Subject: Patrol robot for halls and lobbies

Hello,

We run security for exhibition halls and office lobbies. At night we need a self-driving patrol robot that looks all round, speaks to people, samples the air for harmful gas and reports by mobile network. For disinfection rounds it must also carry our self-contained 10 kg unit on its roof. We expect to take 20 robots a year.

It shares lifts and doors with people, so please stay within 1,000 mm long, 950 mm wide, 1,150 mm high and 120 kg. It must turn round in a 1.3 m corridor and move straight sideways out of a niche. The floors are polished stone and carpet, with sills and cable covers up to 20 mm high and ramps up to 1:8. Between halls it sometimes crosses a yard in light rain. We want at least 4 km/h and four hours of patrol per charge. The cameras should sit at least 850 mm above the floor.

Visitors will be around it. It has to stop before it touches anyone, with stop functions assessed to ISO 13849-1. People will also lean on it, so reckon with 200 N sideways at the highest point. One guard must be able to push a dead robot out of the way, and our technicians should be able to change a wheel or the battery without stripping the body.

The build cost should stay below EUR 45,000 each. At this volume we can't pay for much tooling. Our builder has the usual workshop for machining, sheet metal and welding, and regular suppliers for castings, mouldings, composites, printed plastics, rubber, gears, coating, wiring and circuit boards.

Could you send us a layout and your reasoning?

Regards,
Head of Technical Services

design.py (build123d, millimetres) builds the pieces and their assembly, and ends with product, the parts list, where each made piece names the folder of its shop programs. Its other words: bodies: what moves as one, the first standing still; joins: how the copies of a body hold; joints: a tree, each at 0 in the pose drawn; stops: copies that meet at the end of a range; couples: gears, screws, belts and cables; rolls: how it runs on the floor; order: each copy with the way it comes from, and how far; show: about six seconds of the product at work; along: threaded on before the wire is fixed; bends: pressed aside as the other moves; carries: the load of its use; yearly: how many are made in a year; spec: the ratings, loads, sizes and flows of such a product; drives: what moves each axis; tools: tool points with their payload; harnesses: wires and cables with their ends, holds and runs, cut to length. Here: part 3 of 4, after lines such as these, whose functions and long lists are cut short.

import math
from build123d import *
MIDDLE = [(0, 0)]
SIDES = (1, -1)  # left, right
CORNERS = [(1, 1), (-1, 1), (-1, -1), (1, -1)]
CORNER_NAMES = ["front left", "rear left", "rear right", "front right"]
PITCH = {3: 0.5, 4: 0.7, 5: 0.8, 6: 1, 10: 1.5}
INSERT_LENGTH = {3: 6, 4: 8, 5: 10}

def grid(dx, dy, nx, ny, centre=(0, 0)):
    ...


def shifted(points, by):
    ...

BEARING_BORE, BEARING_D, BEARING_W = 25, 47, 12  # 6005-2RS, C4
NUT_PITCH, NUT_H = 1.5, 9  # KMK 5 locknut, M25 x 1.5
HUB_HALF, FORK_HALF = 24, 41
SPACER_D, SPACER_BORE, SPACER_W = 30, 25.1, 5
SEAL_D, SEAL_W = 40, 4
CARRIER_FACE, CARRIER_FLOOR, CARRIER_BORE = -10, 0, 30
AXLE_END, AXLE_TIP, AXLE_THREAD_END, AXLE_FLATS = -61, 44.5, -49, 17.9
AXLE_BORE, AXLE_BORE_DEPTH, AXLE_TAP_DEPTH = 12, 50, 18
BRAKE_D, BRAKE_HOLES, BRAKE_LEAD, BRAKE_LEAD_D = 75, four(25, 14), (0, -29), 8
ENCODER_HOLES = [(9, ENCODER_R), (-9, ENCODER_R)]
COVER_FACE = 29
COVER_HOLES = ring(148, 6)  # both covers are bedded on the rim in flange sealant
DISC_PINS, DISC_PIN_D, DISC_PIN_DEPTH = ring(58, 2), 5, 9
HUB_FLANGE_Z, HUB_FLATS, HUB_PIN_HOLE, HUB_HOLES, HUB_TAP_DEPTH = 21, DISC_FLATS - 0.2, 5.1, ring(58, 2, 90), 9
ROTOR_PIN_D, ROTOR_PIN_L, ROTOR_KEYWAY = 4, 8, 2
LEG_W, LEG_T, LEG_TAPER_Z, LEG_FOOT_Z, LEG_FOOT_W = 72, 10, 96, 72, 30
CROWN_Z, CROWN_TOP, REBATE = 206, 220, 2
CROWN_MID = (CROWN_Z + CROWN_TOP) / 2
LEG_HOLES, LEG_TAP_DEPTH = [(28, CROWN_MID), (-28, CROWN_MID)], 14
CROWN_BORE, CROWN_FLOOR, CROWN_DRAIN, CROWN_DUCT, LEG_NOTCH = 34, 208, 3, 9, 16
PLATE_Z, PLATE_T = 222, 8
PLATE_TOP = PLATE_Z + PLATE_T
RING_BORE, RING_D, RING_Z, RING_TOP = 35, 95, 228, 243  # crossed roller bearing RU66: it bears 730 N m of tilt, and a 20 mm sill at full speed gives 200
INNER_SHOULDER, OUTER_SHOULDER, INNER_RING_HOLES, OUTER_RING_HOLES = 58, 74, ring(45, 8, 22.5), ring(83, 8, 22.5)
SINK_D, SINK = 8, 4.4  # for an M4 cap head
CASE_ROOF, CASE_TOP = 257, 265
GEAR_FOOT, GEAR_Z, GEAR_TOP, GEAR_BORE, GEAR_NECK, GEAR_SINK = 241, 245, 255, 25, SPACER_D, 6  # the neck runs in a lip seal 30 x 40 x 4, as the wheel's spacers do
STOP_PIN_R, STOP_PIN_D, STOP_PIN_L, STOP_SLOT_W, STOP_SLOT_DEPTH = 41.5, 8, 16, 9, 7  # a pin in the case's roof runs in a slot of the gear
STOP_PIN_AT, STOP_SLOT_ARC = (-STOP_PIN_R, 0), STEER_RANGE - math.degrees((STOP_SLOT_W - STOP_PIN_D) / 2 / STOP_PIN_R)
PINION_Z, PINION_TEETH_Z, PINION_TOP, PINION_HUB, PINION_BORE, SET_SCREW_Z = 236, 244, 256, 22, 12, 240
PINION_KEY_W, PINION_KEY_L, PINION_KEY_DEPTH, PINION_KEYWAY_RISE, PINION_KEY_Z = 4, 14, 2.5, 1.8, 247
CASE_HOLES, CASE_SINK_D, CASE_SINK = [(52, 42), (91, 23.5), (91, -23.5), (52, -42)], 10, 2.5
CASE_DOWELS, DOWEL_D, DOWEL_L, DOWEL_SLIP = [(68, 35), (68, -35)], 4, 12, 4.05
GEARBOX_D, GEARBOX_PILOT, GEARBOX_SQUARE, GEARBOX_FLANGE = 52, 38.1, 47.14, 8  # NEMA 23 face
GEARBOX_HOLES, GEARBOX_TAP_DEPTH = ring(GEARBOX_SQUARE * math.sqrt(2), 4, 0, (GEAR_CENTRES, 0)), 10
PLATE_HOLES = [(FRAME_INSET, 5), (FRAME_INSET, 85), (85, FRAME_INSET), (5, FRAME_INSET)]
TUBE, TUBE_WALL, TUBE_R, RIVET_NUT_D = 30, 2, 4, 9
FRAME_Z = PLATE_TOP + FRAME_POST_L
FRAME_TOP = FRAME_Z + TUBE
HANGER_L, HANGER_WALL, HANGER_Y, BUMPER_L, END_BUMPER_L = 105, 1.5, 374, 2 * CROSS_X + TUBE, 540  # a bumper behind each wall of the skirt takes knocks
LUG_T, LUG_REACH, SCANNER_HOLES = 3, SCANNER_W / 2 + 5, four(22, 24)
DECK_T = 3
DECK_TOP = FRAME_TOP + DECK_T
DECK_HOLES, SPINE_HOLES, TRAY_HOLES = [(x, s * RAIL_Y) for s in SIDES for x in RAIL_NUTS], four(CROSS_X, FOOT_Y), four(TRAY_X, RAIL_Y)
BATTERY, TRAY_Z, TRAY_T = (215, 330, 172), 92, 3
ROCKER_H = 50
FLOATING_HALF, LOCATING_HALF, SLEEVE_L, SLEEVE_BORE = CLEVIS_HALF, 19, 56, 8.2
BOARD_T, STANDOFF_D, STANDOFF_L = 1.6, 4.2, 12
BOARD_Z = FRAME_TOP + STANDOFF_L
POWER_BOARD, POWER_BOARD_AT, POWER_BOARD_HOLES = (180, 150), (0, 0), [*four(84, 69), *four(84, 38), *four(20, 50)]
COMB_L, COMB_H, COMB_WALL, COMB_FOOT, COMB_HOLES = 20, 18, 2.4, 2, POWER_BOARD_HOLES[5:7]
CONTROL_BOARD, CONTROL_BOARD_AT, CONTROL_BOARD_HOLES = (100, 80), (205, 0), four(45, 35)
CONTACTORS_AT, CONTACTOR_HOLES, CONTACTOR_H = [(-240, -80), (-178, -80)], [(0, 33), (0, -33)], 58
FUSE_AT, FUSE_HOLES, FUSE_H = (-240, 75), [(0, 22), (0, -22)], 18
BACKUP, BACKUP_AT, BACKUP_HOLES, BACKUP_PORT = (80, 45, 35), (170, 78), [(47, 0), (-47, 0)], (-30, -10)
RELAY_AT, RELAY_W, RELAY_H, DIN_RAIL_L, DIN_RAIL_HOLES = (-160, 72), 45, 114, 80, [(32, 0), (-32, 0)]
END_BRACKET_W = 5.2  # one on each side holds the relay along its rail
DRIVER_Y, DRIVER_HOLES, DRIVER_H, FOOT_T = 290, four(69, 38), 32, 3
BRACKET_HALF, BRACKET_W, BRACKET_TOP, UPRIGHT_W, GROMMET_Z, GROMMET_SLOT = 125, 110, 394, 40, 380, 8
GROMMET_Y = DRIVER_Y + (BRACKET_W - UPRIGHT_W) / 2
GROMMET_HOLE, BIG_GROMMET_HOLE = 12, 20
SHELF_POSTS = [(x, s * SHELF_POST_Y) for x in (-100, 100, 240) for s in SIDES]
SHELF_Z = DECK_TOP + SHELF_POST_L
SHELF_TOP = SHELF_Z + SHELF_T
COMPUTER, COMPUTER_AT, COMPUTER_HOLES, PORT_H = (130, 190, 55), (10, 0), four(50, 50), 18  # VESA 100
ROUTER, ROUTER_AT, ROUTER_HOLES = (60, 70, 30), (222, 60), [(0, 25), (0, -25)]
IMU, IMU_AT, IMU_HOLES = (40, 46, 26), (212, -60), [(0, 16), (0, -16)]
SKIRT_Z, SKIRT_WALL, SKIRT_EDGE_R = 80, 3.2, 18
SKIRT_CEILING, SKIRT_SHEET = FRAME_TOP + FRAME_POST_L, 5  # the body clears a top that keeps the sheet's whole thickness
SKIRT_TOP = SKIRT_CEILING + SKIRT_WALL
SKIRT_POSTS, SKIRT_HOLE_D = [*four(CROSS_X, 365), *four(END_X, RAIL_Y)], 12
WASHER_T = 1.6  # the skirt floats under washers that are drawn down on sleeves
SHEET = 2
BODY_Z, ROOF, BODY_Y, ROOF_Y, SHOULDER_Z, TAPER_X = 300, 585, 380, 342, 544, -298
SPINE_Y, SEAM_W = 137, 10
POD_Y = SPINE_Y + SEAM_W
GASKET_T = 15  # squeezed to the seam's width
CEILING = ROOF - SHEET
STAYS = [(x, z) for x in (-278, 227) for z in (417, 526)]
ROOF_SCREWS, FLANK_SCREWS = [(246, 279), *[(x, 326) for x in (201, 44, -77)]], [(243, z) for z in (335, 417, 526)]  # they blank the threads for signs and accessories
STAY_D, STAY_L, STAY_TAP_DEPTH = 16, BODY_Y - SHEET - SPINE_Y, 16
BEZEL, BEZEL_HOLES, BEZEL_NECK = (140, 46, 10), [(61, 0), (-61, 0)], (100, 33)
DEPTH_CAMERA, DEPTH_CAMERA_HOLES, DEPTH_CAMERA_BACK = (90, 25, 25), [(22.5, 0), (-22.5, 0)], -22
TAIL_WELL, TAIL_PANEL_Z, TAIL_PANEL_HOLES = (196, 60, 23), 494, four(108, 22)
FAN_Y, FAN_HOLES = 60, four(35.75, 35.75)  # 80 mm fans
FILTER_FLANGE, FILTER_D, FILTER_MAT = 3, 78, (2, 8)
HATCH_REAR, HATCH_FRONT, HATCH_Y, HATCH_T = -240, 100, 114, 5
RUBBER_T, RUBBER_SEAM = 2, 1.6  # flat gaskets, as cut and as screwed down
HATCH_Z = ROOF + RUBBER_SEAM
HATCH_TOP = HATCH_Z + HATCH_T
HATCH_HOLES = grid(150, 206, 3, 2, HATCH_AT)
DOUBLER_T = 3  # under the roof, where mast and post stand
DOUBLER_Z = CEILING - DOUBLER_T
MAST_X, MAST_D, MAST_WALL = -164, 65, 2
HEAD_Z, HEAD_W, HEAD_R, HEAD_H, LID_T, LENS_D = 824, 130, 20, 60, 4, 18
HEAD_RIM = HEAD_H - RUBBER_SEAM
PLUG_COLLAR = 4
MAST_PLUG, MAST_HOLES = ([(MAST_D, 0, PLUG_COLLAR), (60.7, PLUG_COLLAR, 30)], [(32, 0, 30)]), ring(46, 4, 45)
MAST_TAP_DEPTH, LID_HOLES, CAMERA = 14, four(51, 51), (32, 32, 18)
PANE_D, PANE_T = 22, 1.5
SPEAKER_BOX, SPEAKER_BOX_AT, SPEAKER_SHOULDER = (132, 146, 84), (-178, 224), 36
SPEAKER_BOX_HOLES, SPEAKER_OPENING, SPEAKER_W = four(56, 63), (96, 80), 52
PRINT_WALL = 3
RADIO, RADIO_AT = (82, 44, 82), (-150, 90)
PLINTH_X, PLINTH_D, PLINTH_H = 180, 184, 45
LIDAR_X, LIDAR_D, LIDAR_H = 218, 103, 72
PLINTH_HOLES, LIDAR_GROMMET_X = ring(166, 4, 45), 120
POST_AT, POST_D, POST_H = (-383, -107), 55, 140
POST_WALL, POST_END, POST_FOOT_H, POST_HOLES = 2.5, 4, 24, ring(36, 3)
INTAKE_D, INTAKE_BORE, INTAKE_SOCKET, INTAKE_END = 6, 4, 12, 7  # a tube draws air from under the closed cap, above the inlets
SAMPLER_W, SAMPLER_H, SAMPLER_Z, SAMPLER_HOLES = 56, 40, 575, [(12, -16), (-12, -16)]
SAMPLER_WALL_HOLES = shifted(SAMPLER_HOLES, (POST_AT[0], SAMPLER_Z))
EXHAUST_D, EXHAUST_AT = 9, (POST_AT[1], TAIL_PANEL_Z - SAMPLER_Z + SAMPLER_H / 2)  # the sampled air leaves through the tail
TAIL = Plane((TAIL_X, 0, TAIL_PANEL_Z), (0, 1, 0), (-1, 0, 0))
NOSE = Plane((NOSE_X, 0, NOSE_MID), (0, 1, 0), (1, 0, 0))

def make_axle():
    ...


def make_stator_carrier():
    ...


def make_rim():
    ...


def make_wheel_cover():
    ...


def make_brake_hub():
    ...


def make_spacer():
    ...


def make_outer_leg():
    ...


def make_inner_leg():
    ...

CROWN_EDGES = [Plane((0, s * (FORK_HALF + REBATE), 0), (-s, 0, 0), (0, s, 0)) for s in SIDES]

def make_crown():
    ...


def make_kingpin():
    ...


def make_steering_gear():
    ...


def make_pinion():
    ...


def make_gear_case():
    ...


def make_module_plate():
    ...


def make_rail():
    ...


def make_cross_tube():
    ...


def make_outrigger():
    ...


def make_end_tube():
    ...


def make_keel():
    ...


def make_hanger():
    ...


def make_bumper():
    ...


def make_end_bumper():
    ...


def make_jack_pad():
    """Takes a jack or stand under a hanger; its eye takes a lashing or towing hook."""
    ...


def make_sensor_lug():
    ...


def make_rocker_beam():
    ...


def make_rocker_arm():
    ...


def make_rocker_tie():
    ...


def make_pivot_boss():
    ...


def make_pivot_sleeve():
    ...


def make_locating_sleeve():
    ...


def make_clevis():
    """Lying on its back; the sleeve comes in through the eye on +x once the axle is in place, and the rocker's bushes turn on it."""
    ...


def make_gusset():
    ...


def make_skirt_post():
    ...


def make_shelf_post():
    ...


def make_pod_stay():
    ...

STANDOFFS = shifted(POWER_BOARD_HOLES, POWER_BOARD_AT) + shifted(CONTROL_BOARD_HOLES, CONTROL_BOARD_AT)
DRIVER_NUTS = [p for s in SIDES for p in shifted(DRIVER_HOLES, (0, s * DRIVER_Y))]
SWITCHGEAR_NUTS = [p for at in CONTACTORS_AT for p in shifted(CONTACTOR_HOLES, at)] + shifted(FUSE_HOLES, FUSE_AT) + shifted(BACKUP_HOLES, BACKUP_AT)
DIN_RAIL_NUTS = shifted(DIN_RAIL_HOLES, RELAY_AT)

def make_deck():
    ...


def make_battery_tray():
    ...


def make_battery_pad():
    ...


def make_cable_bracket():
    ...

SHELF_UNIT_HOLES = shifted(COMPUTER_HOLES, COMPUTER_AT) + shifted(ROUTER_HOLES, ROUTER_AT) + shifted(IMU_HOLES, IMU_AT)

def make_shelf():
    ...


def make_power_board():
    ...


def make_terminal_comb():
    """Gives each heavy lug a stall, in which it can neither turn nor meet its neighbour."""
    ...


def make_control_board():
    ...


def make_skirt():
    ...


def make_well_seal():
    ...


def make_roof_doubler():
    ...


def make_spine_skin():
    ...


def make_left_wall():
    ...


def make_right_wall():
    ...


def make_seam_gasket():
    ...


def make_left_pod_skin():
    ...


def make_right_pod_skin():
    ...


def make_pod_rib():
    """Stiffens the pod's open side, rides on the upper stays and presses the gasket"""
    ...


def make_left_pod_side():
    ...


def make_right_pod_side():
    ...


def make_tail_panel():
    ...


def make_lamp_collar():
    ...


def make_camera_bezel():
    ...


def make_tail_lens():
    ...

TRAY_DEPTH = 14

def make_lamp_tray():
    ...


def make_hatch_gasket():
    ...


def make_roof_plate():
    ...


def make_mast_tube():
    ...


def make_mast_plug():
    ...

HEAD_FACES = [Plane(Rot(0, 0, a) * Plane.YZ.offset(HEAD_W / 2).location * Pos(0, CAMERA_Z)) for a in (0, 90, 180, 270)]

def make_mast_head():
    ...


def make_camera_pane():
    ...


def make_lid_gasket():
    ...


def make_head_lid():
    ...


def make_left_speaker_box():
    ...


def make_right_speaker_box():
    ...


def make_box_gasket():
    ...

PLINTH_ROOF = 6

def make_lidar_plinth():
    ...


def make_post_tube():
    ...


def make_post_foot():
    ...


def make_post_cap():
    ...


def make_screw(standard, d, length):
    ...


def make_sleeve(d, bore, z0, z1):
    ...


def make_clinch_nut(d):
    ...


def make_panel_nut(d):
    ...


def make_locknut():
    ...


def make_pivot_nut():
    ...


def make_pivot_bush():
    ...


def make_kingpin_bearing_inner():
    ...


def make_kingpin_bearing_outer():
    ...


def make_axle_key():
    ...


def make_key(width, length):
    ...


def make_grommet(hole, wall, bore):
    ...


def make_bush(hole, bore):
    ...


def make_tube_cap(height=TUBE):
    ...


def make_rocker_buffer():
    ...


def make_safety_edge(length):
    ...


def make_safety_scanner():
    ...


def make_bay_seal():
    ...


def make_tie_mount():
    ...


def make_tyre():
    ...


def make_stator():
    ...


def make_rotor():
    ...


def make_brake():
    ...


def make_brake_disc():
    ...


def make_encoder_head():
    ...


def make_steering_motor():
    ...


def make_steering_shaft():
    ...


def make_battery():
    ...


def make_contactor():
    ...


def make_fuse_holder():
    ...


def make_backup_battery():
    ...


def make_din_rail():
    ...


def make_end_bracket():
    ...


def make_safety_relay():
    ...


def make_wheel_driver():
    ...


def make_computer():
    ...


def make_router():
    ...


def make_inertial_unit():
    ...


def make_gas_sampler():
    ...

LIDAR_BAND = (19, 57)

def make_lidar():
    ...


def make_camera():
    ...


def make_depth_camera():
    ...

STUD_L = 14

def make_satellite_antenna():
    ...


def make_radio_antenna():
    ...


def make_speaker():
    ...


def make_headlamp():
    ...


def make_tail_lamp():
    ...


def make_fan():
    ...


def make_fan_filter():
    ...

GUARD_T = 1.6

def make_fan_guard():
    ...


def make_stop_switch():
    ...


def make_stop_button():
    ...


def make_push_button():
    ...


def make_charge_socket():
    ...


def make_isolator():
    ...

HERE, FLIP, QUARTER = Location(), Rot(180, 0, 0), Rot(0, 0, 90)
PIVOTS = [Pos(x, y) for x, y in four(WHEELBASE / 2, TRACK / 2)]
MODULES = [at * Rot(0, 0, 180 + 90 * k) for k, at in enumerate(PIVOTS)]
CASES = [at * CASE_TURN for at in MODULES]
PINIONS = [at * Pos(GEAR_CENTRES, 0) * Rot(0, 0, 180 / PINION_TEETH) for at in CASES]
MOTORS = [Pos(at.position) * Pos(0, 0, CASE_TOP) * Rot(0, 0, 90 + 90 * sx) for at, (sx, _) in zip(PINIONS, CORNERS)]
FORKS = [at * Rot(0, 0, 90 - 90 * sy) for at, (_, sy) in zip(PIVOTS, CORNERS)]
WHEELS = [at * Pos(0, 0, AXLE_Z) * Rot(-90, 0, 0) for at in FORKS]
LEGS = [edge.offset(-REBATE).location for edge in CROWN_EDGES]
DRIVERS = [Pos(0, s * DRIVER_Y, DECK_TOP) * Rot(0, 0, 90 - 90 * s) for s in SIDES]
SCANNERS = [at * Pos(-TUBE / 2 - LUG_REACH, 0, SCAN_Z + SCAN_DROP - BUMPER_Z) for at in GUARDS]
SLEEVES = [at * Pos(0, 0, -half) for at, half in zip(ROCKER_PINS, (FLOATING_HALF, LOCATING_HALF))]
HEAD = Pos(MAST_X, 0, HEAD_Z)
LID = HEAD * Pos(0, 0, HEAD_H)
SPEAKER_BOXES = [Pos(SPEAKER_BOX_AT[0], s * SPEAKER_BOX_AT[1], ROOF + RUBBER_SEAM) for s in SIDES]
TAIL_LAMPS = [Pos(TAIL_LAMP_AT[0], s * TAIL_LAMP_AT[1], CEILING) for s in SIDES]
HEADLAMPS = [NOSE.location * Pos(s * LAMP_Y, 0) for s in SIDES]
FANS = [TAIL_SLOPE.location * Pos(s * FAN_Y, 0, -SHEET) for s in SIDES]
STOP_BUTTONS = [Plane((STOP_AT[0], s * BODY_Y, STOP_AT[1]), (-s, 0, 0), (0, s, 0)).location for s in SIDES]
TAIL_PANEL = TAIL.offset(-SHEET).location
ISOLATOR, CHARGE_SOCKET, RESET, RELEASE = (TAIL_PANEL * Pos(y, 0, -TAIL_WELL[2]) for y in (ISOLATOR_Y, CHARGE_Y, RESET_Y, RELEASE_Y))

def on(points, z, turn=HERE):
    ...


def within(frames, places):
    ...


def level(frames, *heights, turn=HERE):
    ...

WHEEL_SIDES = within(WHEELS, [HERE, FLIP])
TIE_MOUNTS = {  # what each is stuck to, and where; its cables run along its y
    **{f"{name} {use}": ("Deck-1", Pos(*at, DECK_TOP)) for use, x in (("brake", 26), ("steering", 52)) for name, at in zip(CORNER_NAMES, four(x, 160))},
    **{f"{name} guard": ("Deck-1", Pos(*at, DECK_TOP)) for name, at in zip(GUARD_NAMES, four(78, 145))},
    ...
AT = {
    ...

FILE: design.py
    "Axle nut": level(WHEELS, -FORK_HALF - LEG_T, turn=FLIP), "Axle grommet": level(WHEELS, AXLE_END, turn=FLIP),
    "Outer leg": within(FORKS, LEGS[:1]), "Inner leg": within(FORKS, LEGS[1:]),
    "Crown": FORKS, "Kingpin": FORKS, "Crown grommet": within(FORKS, [CROWN_EDGES[1].location * Pos(0, CROWN_MID)]),
    "Kingpin bearing inner": PIVOTS, "Kingpin bearing outer": PIVOTS, "Steering gear": CASES, "Gear grommet": level(CASES, CASE_TOP),
    "Module plate": MODULES, "Gear case": CASES, "Case dowel": within(CASES, on(CASE_DOWELS, PLATE_TOP - DOWEL_L / 2)),
    "Stop pin": within(CASES, on([STOP_PIN_AT], CASE_TOP - STOP_PIN_L)), "Kingpin seal": level(CASES, CASE_TOP - SEAL_W),
    "Steering motor": MOTORS, "Steering shaft": PINIONS, "Pinion": PINIONS,
    "Pinion key": within(PINIONS, [Pos(PINION_BORE / 2 - PINION_KEY_DEPTH, 0, PINION_KEY_Z)]),
    "Set screw": within(PINIONS, [Plane.XZ.offset(PINION_HUB / 2).location * Pos(0, SET_SCREW_Z)]),
    "Cable bracket": DRIVERS, "Wheel driver": level(DRIVERS, SHEET),
    "Wheel grommet": [Pos(sx * BRACKET_HALF, sy * GROMMET_Y, GROMMET_Z) * Rot(0, 90 * sx, 0) for sx, sy in CORNERS],
    "Power board": on([POWER_BOARD_AT], BOARD_Z), "Control board": on([CONTROL_BOARD_AT], BOARD_Z),
    "Contactor": on(CONTACTORS_AT, DECK_TOP), "Main fuse": on([FUSE_AT], DECK_TOP), "Backup battery": on([BACKUP_AT], DECK_TOP),
    "DIN rail": on([RELAY_AT], DECK_TOP), "Safety relay": on([RELAY_AT], DECK_TOP), "End bracket": on(grid(RELAY_W + END_BRACKET_W, 0, 2, 1, RELAY_AT), DECK_TOP),
    "Tie mount": [at for _, at in TIE_MOUNTS.values()],
    "Shelf post": on(SHELF_POSTS, DECK_TOP), "Shelf": on(MIDDLE, SHELF_Z),
    "Computer": on([COMPUTER_AT], SHELF_TOP), "Router": on([ROUTER_AT], SHELF_TOP), "Inertial unit": on([IMU_AT], SHELF_TOP),
    **dict.fromkeys(["Skirt", "Spine skin", "Left wall", "Right wall", "Left pod skin", "Right pod skin", "Left pod side", "Right pod side"], [HERE]),
    "Skirt sleeve": on(SKIRT_POSTS, SKIRT_CEILING), "Skirt washer": on(SKIRT_POSTS, SKIRT_TOP),
    "Seam gasket": [Plane.XZ.offset(y).location for y in (-SPINE_Y - GASKET_T, SPINE_Y)], "Pod rib": [Plane.XZ.offset(y).location for y in (-POD_Y - SHEET, POD_Y)],
    "Spine washer": on(SPINE_HOLES, DECK_TOP + SHEET), "Roof doubler": on(MIDDLE, DOUBLER_Z),
    "Pod stay": [Pos(x, s * SPINE_Y, z) * Rot(-90 * s, 0, 0) for s in SIDES for x, z in STAYS],
    "Hatch nut": on(HATCH_HOLES, DOUBLER_Z, FLIP), "Hatch gasket": on(MIDDLE, ROOF), "Roof plate": on(MIDDLE, HATCH_Z),
    "Roof nut": [Pos(x, s * y, CEILING) * FLIP for s in SIDES for x, y in ROOF_SCREWS],
    "Flank nut": [Pos(x, s * (BODY_Y - SHEET), z) * Rot(90 * s, 0, 0) for s in SIDES for x, z in FLANK_SCREWS],

    "Mast plug": [Pos(MAST_X, 0, HATCH_TOP), HEAD * FLIP], "Mast tube": [Pos(MAST_X, 0, HATCH_TOP + PLUG_COLLAR)], "Mast grommet": [Pos(MAST_X, 0, HATCH_TOP)],
    "Mast head": [HEAD], "Lid gasket": level([HEAD], HEAD_RIM), "Head lid": [LID], "Lid insert": within([HEAD], on(LID_HOLES, HEAD_RIM)),
    "Camera": within([HEAD], [face.offset(-PRINT_WALL).location for face in HEAD_FACES]),
    "Camera pane": within([HEAD], [face.offset(-PANE_T).location for face in HEAD_FACES]),
    "Satellite antenna": level([LID], LID_T), "Radio antenna": on([RADIO_AT], HATCH_TOP),
    "Antenna nut": [LID * FLIP] + on([RADIO_AT], HATCH_Z, FLIP),
    "Lidar plinth": [Pos(PLINTH_X, 0, ROOF)], "Plinth insert": on(shifted(PLINTH_HOLES, (PLINTH_X, 0)), ROOF, FLIP),
    **dict.fromkeys(["Lidar", "Lidar window"], [Pos(LIDAR_X, 0, ROOF + PLINTH_H)]), "Lidar grommet": [Pos(LIDAR_GROMMET_X, 0, ROOF)],
    "Post foot": on([POST_AT], ROOF), "Post tube": on([POST_AT], ROOF + POST_END), "Post cap": on([POST_AT], ROOF + POST_H - POST_END),
    "Post insert": on(shifted(POST_HOLES, POST_AT), ROOF, FLIP), "Post grommet": on([POST_AT], ROOF + POST_FOOT_H), "Gas sampler": on([POST_AT], SAMPLER_Z),
    "Intake tube": on([POST_AT], 0), "Exhaust grommet": [TAIL.location * Pos(*EXHAUST_AT)],
    "Camera bezel": [NOSE.location], "Bezel insert": within([NOSE.location], on(BEZEL_HOLES, 0, FLIP)), "Depth camera": level([NOSE.location], DEPTH_CAMERA_BACK),
    "Fan": FANS, "Fan guard": level(FANS, -25, turn=FLIP), **dict.fromkeys(["Fan filter", "Filter mat"], level(FANS, SHEET)),
    "Tail panel": [TAIL_PANEL], "Panel insert": within([TAIL_PANEL], on(TAIL_PANEL_HOLES, 0)),
    "Isolator": [ISOLATOR], "Charge socket": [CHARGE_SOCKET], "Reset button": [RESET], "Release button": [RELEASE], "Stop switch": STOP_BUTTONS, "Stop button": STOP_BUTTONS,
    "Isolator nut": level([ISOLATOR], -PRINT_WALL, turn=FLIP), "Panel nut": level([CHARGE_SOCKET, RESET, RELEASE], -PRINT_WALL, turn=FLIP) + level(STOP_BUTTONS, -SHEET, turn=FLIP),
    "Lamp collar": HEADLAMPS, "Headlamp": HEADLAMPS, "Lamp nut": level(HEADLAMPS, -SHEET, turn=FLIP),
    "Lamp tray": TAIL_LAMPS, "Tail lens": TAIL_LAMPS, "Tail lamp": level(TAIL_LAMPS, -TRAY_DEPTH),
    "Left speaker box": SPEAKER_BOXES[:1], "Right speaker box": SPEAKER_BOXES[1:], "Box insert": within(SPEAKER_BOXES, on(SPEAKER_BOX_HOLES, 0, FLIP)),
    "Box gasket": level(SPEAKER_BOXES, -RUBBER_SEAM), "Speaker": within(SPEAKER_BOXES, [Pos(PRINT_WALL - SPEAKER_BOX[0] / 2, 0)]),
}

SCREWS = {  # standard, diameter, length, places; all have a nylon locking patch on the thread
    "Cover screw": ("ISO7380", 4, 12, within(WHEEL_SIDES, on(COVER_HOLES, COVER_FACE))),
    "Brake screw": ("ISO4762", 3, 16, within(WHEELS, on(BRAKE_HOLES, CARRIER_FACE, FLIP))),
    "Hub screw": ("ISO7380", 4, 10, within(WHEELS, on(HUB_HOLES, HUB_FLANGE_Z, FLIP))),
    "Encoder screw": ("ISO4762", 3, 10, within(WHEELS, on(ENCODER_HOLES, CARRIER_FACE - 4, FLIP))),
    "Axle bolt": ("ISO7380", 10, 20, level(WHEELS, FORK_HALF + LEG_T)),
    "Leg screw": ("ISO4762", 6, 20, within(within(FORKS, LEGS), on(LEG_HOLES, LEG_T))),
    "Crown screw": ("ISO4762", 4, 25, within(FORKS, on(INNER_RING_HOLES, CROWN_Z + SINK, FLIP))),
    "Bearing screw": ("ISO4762", 4, 16, within(MODULES, on(OUTER_RING_HOLES, RING_TOP - SINK))),
    "Gear screw": ("ISO4762", 4, 12, within(CASES, on(INNER_RING_HOLES, GEAR_TOP - GEAR_SINK))),
    "Gearbox screw": ("ISO4762", 5, 16, within(CASES, on(GEARBOX_HOLES, CASE_TOP + GEARBOX_FLANGE))),
    "Case screw": ("ISO4762", 5, 40, within(CASES, on(CASE_HOLES, CASE_TOP - CASE_SINK))),
    "Module screw": ("ISO4762", 6, 20, within(MODULES[1:3], on(PLATE_HOLES, PLATE_Z, FLIP))),
    "Rocker screw": ("ISO7380", 6, 20, within(MODULES[::3], on(PLATE_HOLES, PLATE_TOP))),
    "Pivot bolt": ("ISO4762", 8, 80, level(SLEEVES, SLEEVE_L)),
    "Sensor screw": ("ISO4762", 3, 8, within(SCANNERS, on(SCANNER_HOLES, LUG_T))),
    "Deck screw": ("ISO7380", 6, 16, on(DECK_HOLES, DECK_TOP)),
    "Tray screw": ("ISO4762", 6, 16, on(TRAY_HOLES, FRAME_Z - TRAY_T, FLIP)),
    "Driver screw": ("ISO4762", 4, 12, on(DRIVER_NUTS, DECK_TOP + SHEET + FOOT_T)),
    "Switchgear screw": ("ISO4762", 4, 10, on(SWITCHGEAR_NUTS, DECK_TOP + FOOT_T)),
    "Rail screw": ("ISO7380", 4, 8, on(DIN_RAIL_NUTS, DECK_TOP + 1)),
    "Board screw": ("ISO7380", 3, 8, [Pos(*at, BOARD_Z + BOARD_T + COMB_FOOT * (at in shifted(COMB_HOLES, POWER_BOARD_AT))) for at in STANDOFFS]),
    "Post screw": ("ISO7380", 6, 16, on(SHELF_POSTS, FRAME_TOP, FLIP)),
    "Shelf screw": ("ISO7380", 6, 16, on(SHELF_POSTS, SHELF_TOP)),
    "Unit screw": ("ISO4762", 4, 10, on(SHELF_UNIT_HOLES, SHELF_Z, FLIP)),
    "Skirt screw": ("ISO7380", 6, 16, on(SKIRT_POSTS, SKIRT_TOP + WASHER_T)),
    "Spine screw": ("ISO4762", 6, 20, on(SPINE_HOLES, DECK_TOP + SHEET + WASHER_T)),
    "Stay screw": ("ISO4762", 6, 16, level(AT["Pod stay"], -SHEET, turn=FLIP)),
    "Pod screw": ("ISO7380", 6, 16, level(AT["Pod stay"], STAY_L + SHEET)),
    "Roof screw": ("ISO7380", 4, 8, level(AT["Roof nut"], -SHEET, turn=FLIP)),
    "Flank screw": ("ISO7380", 4, 8, level(AT["Flank nut"], -SHEET, turn=FLIP)),
    "Panel screw": ("ISO7380", 4, 10, level(AT["Panel insert"], SHEET)),
    "Hatch screw": ("ISO7380", 5, 16, on(HATCH_HOLES, HATCH_TOP)),
    "Mast screw": ("ISO4762", 5, 16, on(shifted(MAST_HOLES, (MAST_X, 0)), HATCH_Z, FLIP)),
    "Head screw": ("ISO7380", 5, 16, within([HEAD], on(MAST_HOLES, LID_T))),
    "Lid screw": ("ISO7380", 3, 10, within([LID], on(LID_HOLES, LID_T))),
    "Plinth screw": ("ISO4762", 5, 12, level(AT["Plinth insert"], SHEET)),
    "Foot screw": ("ISO7380", 4, 12, level(AT["Post insert"], SHEET + DOUBLER_T)),
    "Sampler screw": ("ISO7380", 4, 10, within([Plane.XZ.location], on(SAMPLER_WALL_HOLES, SPINE_Y))),
    "Bezel screw": ("ISO7380", 3, 8, level(AT["Bezel insert"], SHEET)),
    "Camera screw": ("ISO7380", 3, 8, within([NOSE.location], on(DEPTH_CAMERA_HOLES, DEPTH_CAMERA_BACK - PRINT_WALL, FLIP))),
    "Fan screw": ("ISO7380", 4, 12, within(FANS, on(FAN_HOLES, SHEET + FILTER_FLANGE))),
    "Guard screw": ("ISO7380", 4, 10, within(AT["Fan guard"], on(FAN_HOLES, GUARD_T))),
    "Box screw": ("ISO4762", 4, 10, level(AT["Box insert"], SHEET + RUBBER_SEAM)),
}
AT.update({name: screw[3] for name, screw in SCREWS.items()})
AT["Lidar screw"] = [Pos(LIDAR_X, 0, ROOF + PLINTH_H - PLINTH_ROOF) * FLIP]


def placed(name, piece):
    return [at * piece for at in AT[name]]


def screws(name):
    return placed(name, make_screw(*SCREWS[name][:3]))


if __name__ == "__main__":
    inserts = {d: make_sleeve(d + 1, d, -length, 0) for d, length in INSERT_LENGTH.items()}
    post = make_skirt_post()
    assembly = Compound(children=[
        *placed("Rail", make_rail()),  # Rail
        *placed("Cross tube", make_cross_tube()),  # Cross tube
        *placed("Outrigger", make_outrigger()),  # Outrigger
        *placed("End tube", make_end_tube()),  # End tube
        *placed("Keel", make_keel()),  # Keel
        *placed("Skirt post", post),  # Skirt post
        *placed("Module post", post),  # Module post
        *placed("Rivet nut", make_sleeve(RIVET_NUT_D, 6, -14, 0)),  # Rivet nut
        *placed("Hanger", make_hanger()),  # Hanger
        *placed("Bumper", make_bumper()),  # Bumper
        *placed("End bumper", make_end_bumper()),  # End bumper
        *placed("Jack pad", make_jack_pad()),  # Jack pad
        *placed("Sensor lug", make_sensor_lug()),  # Sensor lug
        *placed("Safety scanner", make_safety_scanner()),  # Safety scanner
        *placed("End safety edge", make_safety_edge(END_BUMPER_L)),  # End safety edge
        *placed("Side safety edge", make_safety_edge(BUMPER_L)),  # Side safety edge
        *placed("Tube cap", make_tube_cap()),  # Tube cap
        *placed("Clevis", make_clevis()),  # Clevis
        *placed("Gusset", make_gusset()),  # Gusset
        *placed("Rocker buffer", make_rocker_buffer()),  # Rocker buffer
        *placed("Rocker beam", make_rocker_beam()),  # Rocker beam
        *placed("Rocker arm", make_rocker_arm()),  # Rocker arm
        *placed("Rocker tie", make_rocker_tie()),  # Rocker tie
        *placed("Rocker nut", make_sleeve(RIVET_NUT_D, 6, -14, 0)),  # Rocker nut
        *placed("Rocker cap", make_tube_cap(ROCKER_H)),  # Rocker cap
        *placed("Pivot boss", make_pivot_boss()),  # Pivot boss
        *placed("Pivot bush", make_pivot_bush()),  # Pivot bush
        *placed("Pivot sleeve", make_pivot_sleeve()),  # Pivot sleeve
        *placed("Locating sleeve", make_locating_sleeve()),  # Locating sleeve
        *placed("Pivot nut", make_pivot_nut()),  # Pivot nut
        *placed("Deck", make_deck()),  # Deck
        *placed("Deck nut", make_clinch_nut(4)),  # Deck nut
        *placed("Standoff", make_sleeve(STANDOFF_D, 3, 0, STANDOFF_L)),  # Standoff
        *placed("Battery tray", make_battery_tray()),  # Battery tray
        *placed("Battery", make_battery()),  # Battery
        *placed("Battery pad", make_battery_pad()),  # Battery pad
        *placed("Battery grommet", make_grommet(BIG_GROMMET_HOLE, DECK_T, 13)),  # Battery grommet
        *placed("Data grommet", make_grommet(GROMMET_HOLE, DECK_T, 4)),  # Data grommet
        *placed("Guard grommet", make_grommet(BIG_GROMMET_HOLE, DECK_T, 8)),  # Guard grommet
        *placed("Bay seal", make_bay_seal()),  # Bay seal
        *placed("Axle", make_axle()),  # Axle
        *placed("Stator carrier", make_stator_carrier()),  # Stator carrier
        *placed("Wheel stator", make_stator()),  # Wheel stator
        *placed("Wheel rotor", make_rotor()),  # Wheel rotor
        *placed("Rim", make_rim()),  # Rim
        *placed("Tyre", make_tyre()),  # Tyre
        *placed("Brake", make_brake()),  # Brake
        *placed("Brake disc", make_brake_disc()),  # Brake disc
        *placed("Brake hub", make_brake_hub()),  # Brake hub
        *placed("Rotor pin", make_sleeve(ROTOR_PIN_D, 0, 0, ROTOR_PIN_L)),  # Rotor pin
        *placed("Encoder head", make_encoder_head()),  # Encoder head
        *placed("Wheel cover", make_wheel_cover()),  # Wheel cover
        *placed("Wheel bearing inner", make_sleeve(32, BEARING_BORE, 0, BEARING_W)),  # Wheel bearing inner
        *placed("Wheel bearing outer", make_sleeve(BEARING_D, 32.5, 0, BEARING_W)),  # Wheel bearing outer
        *placed("Wheel seal", make_sleeve(SEAL_D, SPACER_D, 0, SEAL_W)),  # Wheel seal
        *placed("Wheel spacer", make_spacer()),  # Wheel spacer
        *placed("Encoder ring", make_sleeve(72, 52, 0, 1.5)),  # Encoder ring
        *placed("Disc pin", make_sleeve(DISC_PIN_D, 0, 0, DOWEL_L)),  # Disc pin
        *placed("Axle key", make_axle_key()),  # Axle key
        *placed("Axle nut", make_locknut()),  # Axle nut
        *placed("Axle grommet", make_bush(AXLE_BORE, 6.4)),  # Axle grommet
        *placed("Outer leg", make_outer_leg()),  # Outer leg
        *placed("Inner leg", make_inner_leg()),  # Inner leg
        *placed("Crown", make_crown()),  # Crown
        *placed("Kingpin", make_kingpin()),  # Kingpin
        *placed("Steering gear", make_steering_gear()),  # Steering gear
        *placed("Crown grommet", make_bush(CROWN_DUCT, 6.4)),  # Crown grommet
        *placed("Gear grommet", make_bush(GEAR_BORE, 20)),  # Gear grommet
        *placed("Kingpin bearing inner", make_kingpin_bearing_inner()),  # Kingpin bearing inner
        *placed("Kingpin bearing outer", make_kingpin_bearing_outer()),  # Kingpin bearing outer
        *placed("Module plate", make_module_plate()),  # Module plate
        *placed("Stop pin", make_sleeve(STOP_PIN_D, 0, 0, STOP_PIN_L)),  # Stop pin
        *placed("Gear case", make_gear_case()),  # Gear case
        *placed("Kingpin seal", make_sleeve(SEAL_D, GEAR_NECK, 0, SEAL_W)),  # Kingpin seal
        *placed("Case dowel", make_sleeve(DOWEL_D, 0, 0, DOWEL_L)),  # Case dowel
        *placed("Steering motor", make_steering_motor()),  # Steering motor
        *placed("Steering shaft", make_steering_shaft()),  # Steering shaft
        *placed("Pinion", make_pinion()),  # Pinion
        *placed("Pinion key", make_key(PINION_KEY_W, PINION_KEY_L)),  # Pinion key
        *placed("Set screw", make_sleeve(4, 0, -5, 0)),  # Set screw
        *placed("Cable bracket", make_cable_bracket()),  # Cable bracket
        *placed("Wheel driver", make_wheel_driver()),  # Wheel driver
        *placed("Wheel grommet", make_grommet(GROMMET_HOLE, SHEET, 6.4)),  # Wheel grommet
        *placed("Power board", make_power_board()),  # Power board
        *placed("Terminal comb", make_terminal_comb()),  # Terminal comb
        *placed("Control board", make_control_board()),  # Control board
        *placed("Contactor", make_contactor()),  # Contactor
        *placed("Main fuse", make_fuse_holder()),  # Main fuse
        *placed("Backup battery", make_backup_battery()),  # Backup battery
        *placed("DIN rail", make_din_rail()),  # DIN rail
        *placed("Safety relay", make_safety_relay()),  # Safety relay
        *placed("End bracket", make_end_bracket()),  # End bracket
        *placed("Tie mount", make_tie_mount()),  # Tie mount
        *placed("Shelf post", make_shelf_post()),  # Shelf post
        *placed("Shelf", make_shelf()),  # Shelf
        *placed("Computer", make_computer()),  # Computer
        *placed("Router", make_router()),  # Router
        *placed("Inertial unit", make_inertial_unit()),  # Inertial unit
        *placed("Skirt", make_skirt()),  # Skirt
        *placed("Well seal", make_well_seal()),  # Well seal
        *placed("Spine skin", make_spine_skin()),  # Spine skin
        *placed("Left wall", make_left_wall()),  # Left wall
        *placed("Right wall", make_right_wall()),  # Right wall
        *placed("Left pod skin", make_left_pod_skin()),  # Left pod skin
        *placed("Right pod skin", make_right_pod_skin()),  # Right pod skin
        *placed("Left pod side", make_left_pod_side()),  # Left pod side
        *placed("Right pod side", make_right_pod_side()),  # Right pod side
        *placed("Skirt sleeve", make_sleeve(9, 6.4, 0, SKIRT_WALL)),  # Skirt sleeve
        *placed("Skirt washer", make_sleeve(18, 6.4, 0, WASHER_T)),  # Skirt washer
        *placed("Seam gasket", make_seam_gasket()),  # Seam gasket
        *placed("Pod rib", make_pod_rib()),  # Pod rib
        *placed("Spine washer", make_sleeve(18, 6.4, 0, WASHER_T)),  # Spine washer
        *placed("Roof doubler", make_roof_doubler()),  # Roof doubler
        *placed("Pod stay", make_pod_stay()),  # Pod stay
        *placed("Hatch nut", make_clinch_nut(5)),  # Hatch nut
        *placed("Roof nut", make_clinch_nut(4)),  # Roof nut
        *placed("Flank nut", make_clinch_nut(4)),  # Flank nut
        *placed("Hatch gasket", make_hatch_gasket()),  # Hatch gasket
        *placed("Roof plate", make_roof_plate()),  # Roof plate
        *placed("Mast plug", make_mast_plug()),  # Mast plug
        *placed("Mast tube", make_mast_tube()),  # Mast tube
        *placed("Mast grommet", make_grommet(BIG_GROMMET_HOLE, HATCH_T, 8.5)),  # Mast grommet
        *placed("Mast head", make_mast_head()),  # Mast head
        *placed("Head lid", make_head_lid()),  # Head lid
        *placed("Lid gasket", make_lid_gasket()),  # Lid gasket
        *placed("Camera pane", make_camera_pane()),  # Camera pane
        *placed("Lid insert", inserts[3]),  # Lid insert
        *placed("Camera", make_camera()),  # Camera
        *placed("Satellite antenna", make_satellite_antenna()),  # Satellite antenna
        *placed("Radio antenna", make_radio_antenna()),  # Radio antenna
        *placed("Antenna nut", make_panel_nut(16)),  # Antenna nut
        *placed("Lidar plinth", make_lidar_plinth()),  # Lidar plinth
        *placed("Plinth insert", inserts[5]),  # Plinth insert
        *placed("Lidar", make_lidar()),  # Lidar
        *placed("Lidar window", make_sleeve(LIDAR_D - 1, LIDAR_D - 8, *LIDAR_BAND)),  # Lidar window
        *placed("Lidar grommet", make_grommet(BIG_GROMMET_HOLE, SHEET, 5.6)),  # Lidar grommet
        *placed("Post foot", make_post_foot()),  # Post foot
        *placed("Post tube", make_post_tube()),  # Post tube
        *placed("Post cap", make_post_cap()),  # Post cap
        *placed("Post insert", inserts[4]),  # Post insert
        *placed("Post grommet", make_bush(GROMMET_HOLE, 5.6)),  # Post grommet
        *placed("Intake tube", make_sleeve(INTAKE_D, INTAKE_BORE, SAMPLER_Z - INTAKE_SOCKET, ROOF + POST_H - POST_END - INTAKE_END)),  # Intake tube
        *placed("Exhaust grommet", make_bush(EXHAUST_D, 6.4)),  # Exhaust grommet
        *placed("Gas sampler", make_gas_sampler()),  # Gas sampler
        *placed("Camera bezel", make_camera_bezel()),  # Camera bezel
        *placed("Bezel insert", inserts[3]),  # Bezel insert
        *placed("Depth camera", make_depth_camera()),  # Depth camera
        *placed("Fan", make_fan()),  # Fan
        *placed("Fan guard", make_fan_guard()),  # Fan guard
        *placed("Fan filter", make_fan_filter()),  # Fan filter
        *placed("Filter mat", make_sleeve(FILTER_D, 0, *FILTER_MAT)),  # Filter mat
        *placed("Isolator", make_isolator()),  # Isolator
        *placed("Charge socket", make_charge_socket()),  # Charge socket
        *placed("Reset button", make_push_button()),  # Reset button
        *placed("Release button", make_push_button()),  # Release button
        *placed("Tail panel", make_tail_panel()),  # Tail panel
        *placed("Panel insert", inserts[4]),  # Panel insert
        *placed("Stop switch", make_stop_switch()),  # Stop switch
        *placed("Stop button", make_stop_button()),  # Stop button
        *placed("Isolator nut", make_panel_nut(40)),  # Isolator nut
        *placed("Panel nut", make_panel_nut(22)),  # Panel nut
        *placed("Lamp collar", make_lamp_collar()),  # Lamp collar
        *placed("Headlamp", make_headlamp()),  # Headlamp
        *placed("Lamp nut", make_panel_nut(16)),  # Lamp nut
        *placed("Lamp tray", make_lamp_tray()),  # Lamp tray
        *placed("Tail lens", make_tail_lens()),  # Tail lens
        *placed("Tail lamp", make_tail_lamp()),  # Tail lamp
        *placed("Left speaker box", make_left_speaker_box()),  # Left speaker box
        *placed("Right speaker box", make_right_speaker_box()),  # Right speaker box
        *placed("Box insert", inserts[4]),  # Box insert
        *placed("Box gasket", make_box_gasket()),  # Box gasket
        *placed("Speaker", make_speaker()),  # Speaker
        *screws("Cover screw"),  # Cover screw
        *screws("Brake screw"),  # Brake screw
        *screws("Hub screw"),  # Hub screw
        *screws("Encoder screw"),  # Encoder screw
        *screws("Axle bolt"),  # Axle bolt
        *screws("Leg screw"),  # Leg screw
        *screws("Crown screw"),  # Crown screw
        *screws("Bearing screw"),  # Bearing screw
        *screws("Gear screw"),  # Gear screw
        *screws("Gearbox screw"),  # Gearbox screw
        *screws("Case screw"),  # Case screw
        *screws("Module screw"),  # Module screw
        *screws("Rocker screw"),  # Rocker screw
        *screws("Pivot bolt"),  # Pivot bolt
        *screws("Sensor screw"),  # Sensor screw
        *screws("Deck screw"),  # Deck screw
        *screws("Tray screw"),  # Tray screw
        *screws("Driver screw"),  # Driver screw
        *screws("Switchgear screw"),  # Switchgear screw
        *screws("Rail screw"),  # Rail screw
        *screws("Board screw"),  # Board screw
        *screws("Post screw"),  # Post screw
        *screws("Shelf screw"),  # Shelf screw
        *screws("Unit screw"),  # Unit screw
        *screws("Skirt screw"),  # Skirt screw
        *screws("Spine screw"),  # Spine screw
        *screws("Stay screw"),  # Stay screw
        *screws("Pod screw"),  # Pod screw
        *screws("Roof screw"),  # Roof screw
        *screws("Flank screw"),  # Flank screw
        *screws("Panel screw"),  # Panel screw
        *screws("Hatch screw"),  # Hatch screw
        *screws("Mast screw"),  # Mast screw
        *screws("Head screw"),  # Head screw
        *screws("Lid screw"),  # Lid screw
        *screws("Plinth screw"),  # Plinth screw
        *screws("Foot screw"),  # Foot screw
        *screws("Sampler screw"),  # Sampler screw
        *screws("Bezel screw"),  # Bezel screw
        *screws("Camera screw"),  # Camera screw
        *screws("Fan screw"),  # Fan screw
        *screws("Guard screw"),  # Guard screw
        *screws("Box screw"),  # Box screw
        *placed("Lidar screw", make_screw("UNC", 6.35, 12.7)),  # Lidar screw
    ])


# ---------------------------------------------------------------- pieces
def made(material, finish, *names):
    return {name: {"folder": name.lower().replace(" ", "_"), "material": material, "finish": finish} for name in names}


def bought(what, finish, grams, material=None, threads=None):
    return {"bought": what, "finish": finish, "grams": grams, **({"material": material} if material else {}), **({"threads": threads} if threads else {})}


def thread(d, z0, z1, at=MIDDLE, pitch=None, male=False):
    return [{"male": male, "d": d, "pitch": pitch or PITCH[d], "from": [x, y, z0], "to": [x, y, z1]} for x, y in at]


def grommet(size):
    return bought(f"rubber cable grommet {size}", "black rubber", 1, "rubber EPDM")


def panel_nut(d, pitch):
    return bought(f"panel nut M{d}x{pitch}", "nickel", d // 2, "brass", thread(d, 0, 5, pitch=pitch))


WHITE, GREY, SILVER = "#e6e6ea paint", "#666c76 paint", "#aeb3b8 paint"
HUB_MOTOR = "frameless brushless outrunner motor 140 x 24, 24 V, 7 N m at 4.6 A, 18 N m peak"
GEARMOTOR = "brushless servo gearmotor 24 V 60 W with CAN driver, multi-turn encoder and planetary gearbox 20:1, NEMA 23 flange"
BRAKE = "spring-applied brake 75 x 18 with captive disc for a hexagon hub, 24 V 8 W, 6.5 N m"  # parked and laden, a wheel asks 2.2 N m on a 1:12 ramp and 4.6 N m on 10 degrees
KINGPIN_BEARING = "crossed roller bearing RU66, 35 x 95 x 15, sealed and preloaded"
LIDAR = "lidar sensor, 16 channels, 103 x 72, Power over Ethernet, 8 W"
FAN_FILTER = "air filter for an 80 mm fan, with twist-off cover and washable open-cell mat"
STOP_SWITCH = "emergency stop switch 22 mm, 40 mm mushroom, latching, 2 NC contacts 24 V"

PIECES = {
    **made("structural steel S355", "black paint", "Rail", "Cross tube", "End tube", "Keel", "Outrigger", "Hanger", "Bumper", "End bumper", "Rocker beam", "Rocker arm", "Rocker tie"),
    **made("mild steel S235", "black paint", "Jack pad", "Sensor lug", "Clevis", "Gusset", "Pivot boss"),
    **dict.fromkeys(["Skirt post", "Module post"], {"folder": "skirt_post", "material": "mild steel S235", "finish": "black paint"}),
    **made("aluminium 5052-H32", "aluminium", "Deck", "Shelf", "Cable bracket", "Battery tray"),
    **made("aluminium 5052-H32", WHITE, "Spine skin", "Left wall", "Right wall", "Left pod skin", "Right pod skin", "Left pod side", "Right pod side", "Pod rib", "Roof doubler"),
    **made("aluminium 5052-H32", "#7b7977 paint", "Roof plate"),
    **made("aluminium 6061-T6", "aluminium", "Rim", "Stator carrier", "Outer leg", "Inner leg", "Crown", "Kingpin", "Module plate", "Gear case", "Shelf post", "Pod stay"),
    **made("aluminium 6061-T6", "black paint", "Wheel cover"),
    **made("aluminium 6061-T6", GREY, "Mast tube", "Mast plug"),
    **made("stainless steel 303", "stainless steel", "Axle", "Pivot sleeve", "Locating sleeve"),
    "Wheel spacer": {"folder": "spacer", "material": "stainless steel 303", "finish": "stainless steel"},
    **made("steel C45", "blackened steel", "Steering gear", "Pinion", "Brake hub"),
    **made("ABS", "#33353d plastic", "Skirt"),
    **made("foam", "black foam", "Battery pad", "Seam gasket"),
    **made("rubber EPDM", "black rubber", "Hatch gasket", "Lid gasket", "Box gasket", "Well seal"),
    **made("PA12", SILVER, "Left speaker box", "Right speaker box", "Lidar plinth"),
    **made("PA12", GREY, "Mast head", "Head lid"),
    **made("PA12", WHITE, "Lamp collar", "Camera bezel", "Tail panel"),
    **made("PA12", "#cfced6 plastic", "Post foot", "Post cap", "Lamp tray", "Terminal comb"),
    **made("PVC", "#cfced6 plastic", "Post tube"),
    **made("acrylic", "#ff8f86 plastic", "Tail lens"),
    **made("acrylic", "clear", "Camera pane"),
    **made("FR4", "green plastic", "Power board", "Control board"),
    **{name: {"bought": f"{standard} M{d}x{length}"} for name, (standard, d, length, _) in SCREWS.items()},
    "Cover screw": {"bought": "ISO7380 M4x12", "finish": "blackened steel"}, "Skirt screw": {"bought": "ISO7380 M6x16", "finish": "blackened steel"},
    **dict.fromkeys(["Wheel bearing inner", "Wheel bearing outer"], {"bought": "BEARING 6005"}),
    "Kingpin bearing inner": bought(KINGPIN_BEARING, "steel", 265, threads=thread(4, RING_Z, RING_TOP, INNER_RING_HOLES)), "Kingpin bearing outer": bought(KINGPIN_BEARING, "steel", 355),
    "Pivot bush": bought("flanged plain bearing 14 x 16 x 12, PTFE-lined bronze", "bronze", 6, "bronze"), "Pivot nut": {"bought": "ISO7040 M8"},
    "Rocker buffer": bought("self-adhesive rubber buffer 60 x 22 x 6.4, 80 Shore A", "black rubber", 10, "rubber EPDM"),
    **dict.fromkeys(["Lid insert", "Bezel insert"], {"bought": "INSERT M3x6"}),
    **dict.fromkeys(["Post insert", "Box insert", "Panel insert"], {"bought": "INSERT M4x8"}),
    "Plinth insert": {"bought": "INSERT M5x10"},
    **dict.fromkeys(["Deck nut", "Roof nut", "Flank nut"], {"bought": "CLINCH M4"}), "Hatch nut": {"bought": "CLINCH M5"}, "Standoff": {"bought": "STANDOFF M3x12"},
    "Disc pin": {"bought": "ISO2338 5x12"}, "Case dowel": {"bought": "ISO2338 4x12"}, "Set screw": {"bought": "ISO4026 M4x5"},
    "Rotor pin": {"bought": "ISO2338 4x8"}, "Stop pin": {"bought": "ISO2338 8x16"},
    "Lidar screw": bought("socket cap screw 1/4-20 UNC x 1/2", "stainless steel", 6, "steel", thread(6.35, 0, -12.7, pitch=1.27, male=True)),
    **dict.fromkeys(["Skirt washer", "Spine washer"], bought("large washer 6.4 x 18 x 1.6", "#33353d paint", 3, "steel")),
    "Skirt sleeve": bought("compression limiter 9 x 6.4 x 3.2", "zinc steel", 1, "steel"),
    **dict.fromkeys(["Rivet nut", "Rocker nut"], bought("knurled rivet nut M6, flush head", "zinc steel", 4, "steel", thread(6, 0, -14))),
    "Tube cap": bought("ribbed plug for 30 x 30 x 2 tube", "black plastic", 5, "LDPE"), "Rocker cap": bought("ribbed plug for 50 x 30 x 2 tube", "black plastic", 8, "LDPE"),
    "Bay seal": bought("self-adhesive hollow rubber sealing strip 12 x 17, 2.6 m off the roll", "black rubber", 150, "rubber EPDM"),

    "Axle nut": bought("slotted locknut KMK 5 M25x1.5 with integral locking insert", "steel", 30, "steel", thread(25, 0, NUT_H, pitch=NUT_PITCH)),
    "Axle key": bought("parallel key DIN 6885 B 8x7x10", "steel", 4, "steel"),
    "Pinion key": bought("parallel key DIN 6885 A 4x4x14", "steel", 2, "steel"),
    **dict.fromkeys(["Antenna nut", "Lamp nut"], panel_nut(16, 1.5)), "Panel nut": panel_nut(22, 1), "Isolator nut": panel_nut(40, 1.5),
    "Battery grommet": grommet("20 x 3, bore 13"), "Data grommet": grommet("12 x 3, bore 4"), "Guard grommet": grommet("20 x 3, split, bore 8"),
    "Mast grommet": grommet("20 x 5, split, bore 8.5"),
    "Wheel grommet": grommet("12 x 2, split, bore 6.4"), "Lidar grommet": grommet("20 x 2, split, bore 5.6"), "Gear grommet": grommet("25 x 7, push-in, bore 20"),
    "Axle grommet": grommet("12 x 7, push-in, bore 6.4"), "Post grommet": grommet("12 x 7, push-in, bore 5.6"),
    **dict.fromkeys(["Crown grommet", "Exhaust grommet"], grommet("9 x 7, push-in, bore 6.4")),
    "Intake tube": bought("semi-rigid nylon tube 6 x 4, 151 long", "white plastic", 4, "PA12"),
    "Tie mount": bought("self-adhesive cable tie mount 19 x 19", "white plastic", 1, "ABS"),
    **dict.fromkeys(["Wheel seal", "Kingpin seal"], bought("radial lip seal 30x40x4", "black rubber", 3, "rubber NBR")),
    "Tyre": bought("solid rubber tyre 200 x 50", "black rubber", 600, "rubber"),
    "Wheel stator": bought(HUB_MOTOR, "copper", 1350), "Wheel rotor": bought(HUB_MOTOR, "steel", 490),
    "Brake": bought(BRAKE, "blackened steel", 470, threads=thread(3, CARRIER_FLOOR, CARRIER_FLOOR + 8, BRAKE_HOLES)), "Brake disc": bought(BRAKE, "steel", 65),
    "Encoder head": bought("absolute magnetic encoder reading head, 5 V, RS-485", "black plastic", 6),
    "Encoder ring": bought("magnetic pole ring 72 x 52 x 1.5", "blackened steel", 18),
    "Steering motor": bought(GEARMOTOR, "black paint", 1250), "Steering shaft": bought(GEARMOTOR, "steel", 35),
    "Battery": bought("sealed (IP65) LiFePO4 battery pack 25.6 V 50 Ah, 50 A, 100 A peak, with common-port BMS protection, thermistor and isolated CAN", "#23324d plastic", 12000),
    "Backup battery": bought("buffer battery module 24 V 1 Ah with its own charger, protection and thermistor", "#23324d plastic", 240),
    "Main fuse": bought("MIDI fuse 50 A 58 V in its holder", "black plastic", 60),
    "Contactor": bought("DC contactor 100 A with mirror contact, coil 24 V 2 W with suppressor", "black plastic", 260),
    "DIN rail": bought(f"top-hat rail TH35-7.5, {DIN_RAIL_L} long", "zinc steel", 29, "steel"),
    "Safety relay": bought("configurable safety relay 24 V 5 W: two-channel stop, four 8k2 edge inputs, four OSSD pairs, monitored reset, feedback loop, "
                           "five volt-free safety contacts and a 24 V signal output", "yellow plastic", 300, "PA6"),
    "End bracket": bought(f"snap-on end bracket with steel claw for a TH35 rail, {END_BRACKET_W} wide", "grey plastic", 6, "PA6"),
    "End safety edge": bought(f"self-adhesive safety edge 22 x 20, {END_BUMPER_L} long, 8k2 end resistor", "black rubber", 150, "rubber EPDM"),
    "Side safety edge": bought(f"self-adhesive safety edge 22 x 20, {BUMPER_L} long, 8k2 end resistor", "black rubber", 90, "rubber EPDM"),
    "Safety scanner": bought("safety laser scanner (range sensor) 60 x 60 x 85, 270 degrees, protective field to 2 m, 70 ms, two OSSD outputs, CAN, 9-30 V 4 W, IP67",
                             "black plastic", 250, threads=thread(3, 0, -8, SCANNER_HOLES)),
    "Wheel driver": bought("dual brushless servo driver 24 V, 2 x 15 A, CAN, two-channel safe torque off", "aluminium", 450),
    "Computer": bought("fanless computer 9-36 V 60 W with CAN, PoE and speaker outputs", "dark grey paint", 1500, threads=thread(4, 0, 8, COMPUTER_HOLES)),
    "Router": bought("LTE and Wi-Fi router with satellite receiver, PoE, 5 W", "dark grey paint", 150, threads=thread(4, 0, 8, ROUTER_HOLES)),
    "Inertial unit": bought("nine-axis inertial sensor, USB 5 V", "orange plastic", 55, threads=thread(4, 0, 8, IMU_HOLES)),
    "Gas sampler": bought("four-gas sensor module with suction, USB 5 V", "grey plastic", 130,
                          threads=[{"male": False, "d": 4, "pitch": PITCH[4], "from": [x, -SAMPLER_W / 2, z], "to": [x, 10 - SAMPLER_W / 2, z]} for x, z in SAMPLER_HOLES]),
    "Lidar": bought(LIDAR, "aluminium", 780, threads=thread(6.35, 0, 9, pitch=1.27)), "Lidar window": bought(LIDAR, "black plastic", 50),
    "Camera": bought("wide-angle camera module with microphone, USB 5 V", "black plastic", 25),
    "Depth camera": bought("stereo depth camera 90 x 25 x 25, USB 5 V", "aluminium", 72, threads=thread(3, 0, 7, DEPTH_CAMERA_HOLES)),
    "Satellite antenna": bought("GNSS puck antenna, M16 stud, SMA", "#30343c plastic", 70, threads=thread(16, 0, -STUD_L, pitch=1.5, male=True)),
    "Radio antenna": bought("LTE and Wi-Fi antenna, M16 stud, SMA", "#45484e plastic", 160, threads=thread(16, 0, -STUD_L, pitch=1.5, male=True)),
    "Speaker": bought("waterproof loudspeaker 52 mm, 8 ohm 5 W", "black plastic", 90),
    "Headlamp": bought("LED headlamp 12 V 4 W, 58 mm, M16 stud", "#8d9296 plastic", 110, threads=thread(16, 4, -STUD_L, pitch=1.5, male=True)),
    "Tail lamp": bought("red LED lamp module 12 V 1.5 W", "red plastic", 18),
    "Fan": bought("fan 80 x 25, 12 V 1.5 W, with M4 inserts", "black plastic", 80, threads=thread(4, 0, -25, FAN_HOLES)),
    "Fan filter": bought(FAN_FILTER, "black plastic", 16, "ABS"), "Filter mat": bought(FAN_FILTER, "black foam", 1, "foam"),
    "Fan guard": bought("wire finger guard 80 mm", "chrome", 22, "steel"),
    "Stop switch": bought(STOP_SWITCH, "#8a2630 plastic", 30, threads=thread(22, 0, -20, pitch=1, male=True)), "Stop button": bought(STOP_SWITCH, "#c0202c plastic", 15),
    "Reset button": bought("push button switch 22 mm, 1 NO contact 24 V", "blue plastic", 25, threads=thread(22, 0, -20, pitch=1, male=True)),
    "Release button": bought("push button switch 22 mm, momentary, 2 NO contacts 24 V 3 A", "yellow plastic", 30, threads=thread(22, 0, -20, pitch=1, male=True)),
    "Charge socket": bought("charging socket 22 mm with pilot contact, 48 V 16 A", "black plastic", 30, threads=thread(22, 0, -20, pitch=1, male=True)),
    "Isolator": bought("battery isolator switch 48 V 100 A", "black plastic", 130, threads=thread(40, 0, -20, pitch=1.5, male=True)),
}


# ---------------------------------------------------------------- bodies, joins and order
def copies(name, share=0, shares=1):
    """The copies of a piece; with shares, those of one corner, side or wheel side."""
    count = len(AT[name]) // shares
    return [f"{name}-{share * count + k + 1}" for k in range(count)]


def corner(k, *names):
    return [copy for name in names for copy in copies(name, k, 4)]


def place_of(copy):
    name, number = copy.rsplit("-", 1)
    return AT[name][int(number) - 1]


def spot(copy, *point):
    """A point of a copy, in the robot's frame."""
    return [round(v, 3) for v in (place_of(copy) * Pos(*point)).position]


def way(copy, *direction):
    at = place_of(copy)
    return [round(v, 6) + 0 for v in (at * Pos(*direction)).position - at.position]


def joined(name, host, how):
    """Each copy of a piece to its host; the copies are shared evenly among the hosts."""
    hosts = copies(host) if isinstance(host, str) else host
    return [[copy, to, how] for k, to in enumerate(hosts) for copy in copies(name, k, len(hosts))]


UP, DOWN, AHEAD, ASTERN, LEFT, RIGHT = (0, 0, 1), (0, 0, -1), (1, 0, 0), (-1, 0, 0), (0, 1, 0), (0, -1, 0)
BELOW = (260, 0, -330)  # out of the body's tail through its open underside


def put(items, side=UP, travel=40, then=None):
    """Steps that bring copies in, each from a side of its own frame, and before that along a second move."""
    steps = {}
    for copy in copies(items) if isinstance(items, str) else items:
        steps.setdefault(tuple(way(copy, *side)), []).append(copy)
    if then:
        return [{"put": some, "path": [[travel * v for v in direction], then]} for direction, some in steps.items()]
    return [{"put": some, "from": list(direction), "travel": travel} for direction, some in steps.items()]


def mounts_on(*hosts):
    return put([copy for copy, (host, _) in zip(copies("Tie mount"), TIE_MOUNTS.values()) if host in hosts])


def together(items, side=UP, travel=40):
    return [{"put": items, "from": way(items[0], *side), "travel": travel}]


def group(name, first, *steps):
    return [{"group": name, "steps": [{"put": first}, *[step for some in steps for step in some]]}]


def fit(name, direction=UP, travel=80):
    return [{"put": ["@" + name], "from": list(direction), "travel": travel}]


def corner_order(k):
    """One steered wheel, built on the bench."""
    name, n = CORNER_NAMES[k], k + 1
    of = lambda *names: corner(k, *names)
    outboard, inboard = way(f"Axle-{n}", *UP), way(f"Axle-{n}", *DOWN)
    side = lambda piece, j: copies(piece, 2 * k + j, 8)
    bearing = lambda j: side("Wheel bearing inner", j) + side("Wheel bearing outer", j)
    return [
        *group(f"{name} outer cover", side("Wheel cover", 0), together(bearing(0), DOWN), put(side("Wheel seal", 0)), put(of("Disc pin"), DOWN),
               put(of("Brake hub"), DOWN), put(of("Hub screw"))),
        *group(f"{name} inner cover", side("Wheel cover", 1), together(bearing(1), DOWN), put(side("Wheel seal", 1)), put(of("Encoder ring"))),
        *group(f"{name} rim", of("Rim"), put(of("Wheel rotor"), UP, 60), put(of("Rotor pin")), put(of("Tyre"), UP, 60)),
        *group(f"{name} wheel", of("Axle"), put(of("Axle key"), AHEAD), put(of("Stator carrier"), UP, 70), together(of("Brake", "Brake disc"), UP, 60),
               put(of("Brake screw"), UP, 80), put(of("Encoder head"), DOWN, 60), put(of("Encoder screw"), UP, 70), put(of("Wheel stator"), DOWN, 90), put(of("Axle grommet")),
               fit(f"{name} outer cover", outboard), fit(f"{name} rim", inboard, 100), put(side("Cover screw", 0)),
               fit(f"{name} inner cover", inboard), put(side("Cover screw", 1), UP, 50), put(of("Wheel spacer"))),
        *group(f"{name} case", of("Gear case"), put(of("Stop pin"))),
        *group(f"{name} gearmotor", of("Steering motor", "Steering shaft"), put(of("Pinion key"), AHEAD), put(of("Pinion"), DOWN), put(of("Set screw"))),
        *group(f"{name} module", of("Module plate"), together(of("Kingpin bearing inner", "Kingpin bearing outer")), put(of("Bearing screw")), put(of("Case dowel")),
               put(of("Kingpin"), DOWN), put(of("Crown"), DOWN), put(of("Crown screw")), put(of("Crown grommet")),
               put(of("Steering gear")), put(of("Gear screw")), fit(f"{name} case"), put(of("Case screw"), UP, 50), put(of("Kingpin seal")), put(of("Gear grommet")),
               put(of("Inner leg")), put(side("Leg screw", 1)), fit(f"{name} wheel", outboard, 120), put(of("Axle nut")),
               put(of("Outer leg")), put(side("Leg screw", 0)), put(of("Axle bolt")), fit(f"{name} gearmotor"), put(of("Gearbox screw"), UP, 120)),
    ]


def pod_order(j):
    hand = ("Left", "Right")[j]
    of = lambda name: copies(name, j, 2)
    stop = together(of("Stop switch") + of("Stop button"), UP, 50) + put([f"Panel nut-{4 + j}"])
    return [
        *group(f"{hand} speaker", [f"{hand} speaker box-1"], put(of("Box insert")), put(of("Speaker"), DOWN, 60)),
        *group(f"{hand} flank", [f"{hand} pod side-1"], put(of("Flank nut"))),
        *group(f"{hand} pod", [f"{hand} pod skin-1"], put(of("Roof nut")), fit(f"{hand} flank", (LEFT, RIGHT)[j]), put(of("Pod rib"), (UP, DOWN)[j]),
               put(of("Roof screw")), put(of("Flank screw")), put(of("Lamp tray"), DOWN, 20, BELOW), put(of("Tail lamp")), put(of("Tail lens")),
               put(of("Lamp collar")), put(of("Headlamp"), UP, 60), put(of("Lamp nut")), put(of("Box gasket")), fit(f"{hand} speaker"), put(of("Box screw")), stop),
        *fit(f"{hand} pod", (LEFT, RIGHT)[j], 300), *put(of("Pod screw")),
    ]


POD_SKINS, SPEAKER_COVERS, WALLS = ([f"{hand} {name}-1" for hand in ("Left", "Right")] for name in ("pod skin", "speaker box", "wall"))

ORDER = [
    {"put": ["Rail-1"]}, *put("Cross tube"), *put("End tube"), *put(["Rail-2"], RIGHT), *put("Keel"), *put("Outrigger"), *put("Skirt post"), *put("Module post", DOWN), *put("Clevis"), *put("Gusset", RIGHT),
    *put("Hanger", AHEAD), *put("Bumper", DOWN), *put("End bumper", DOWN), *put("Jack pad", DOWN), *put("Sensor lug"), *put("Rivet nut"), *put("Tube cap"),
    *put("Rocker buffer", DOWN), *put("End safety edge", AHEAD), *put("Side safety edge", AHEAD), *put("Safety scanner", DOWN), *put("Sensor screw"),
    # With the robot on stands under its jack pads, the rear modules, the front axle and the battery go in and come out from below
    *[step for k in range(4) for step in corner_order(k)],
    *fit("rear left module", DOWN, 330), *fit("rear right module", DOWN, 330), *put("Module screw"),
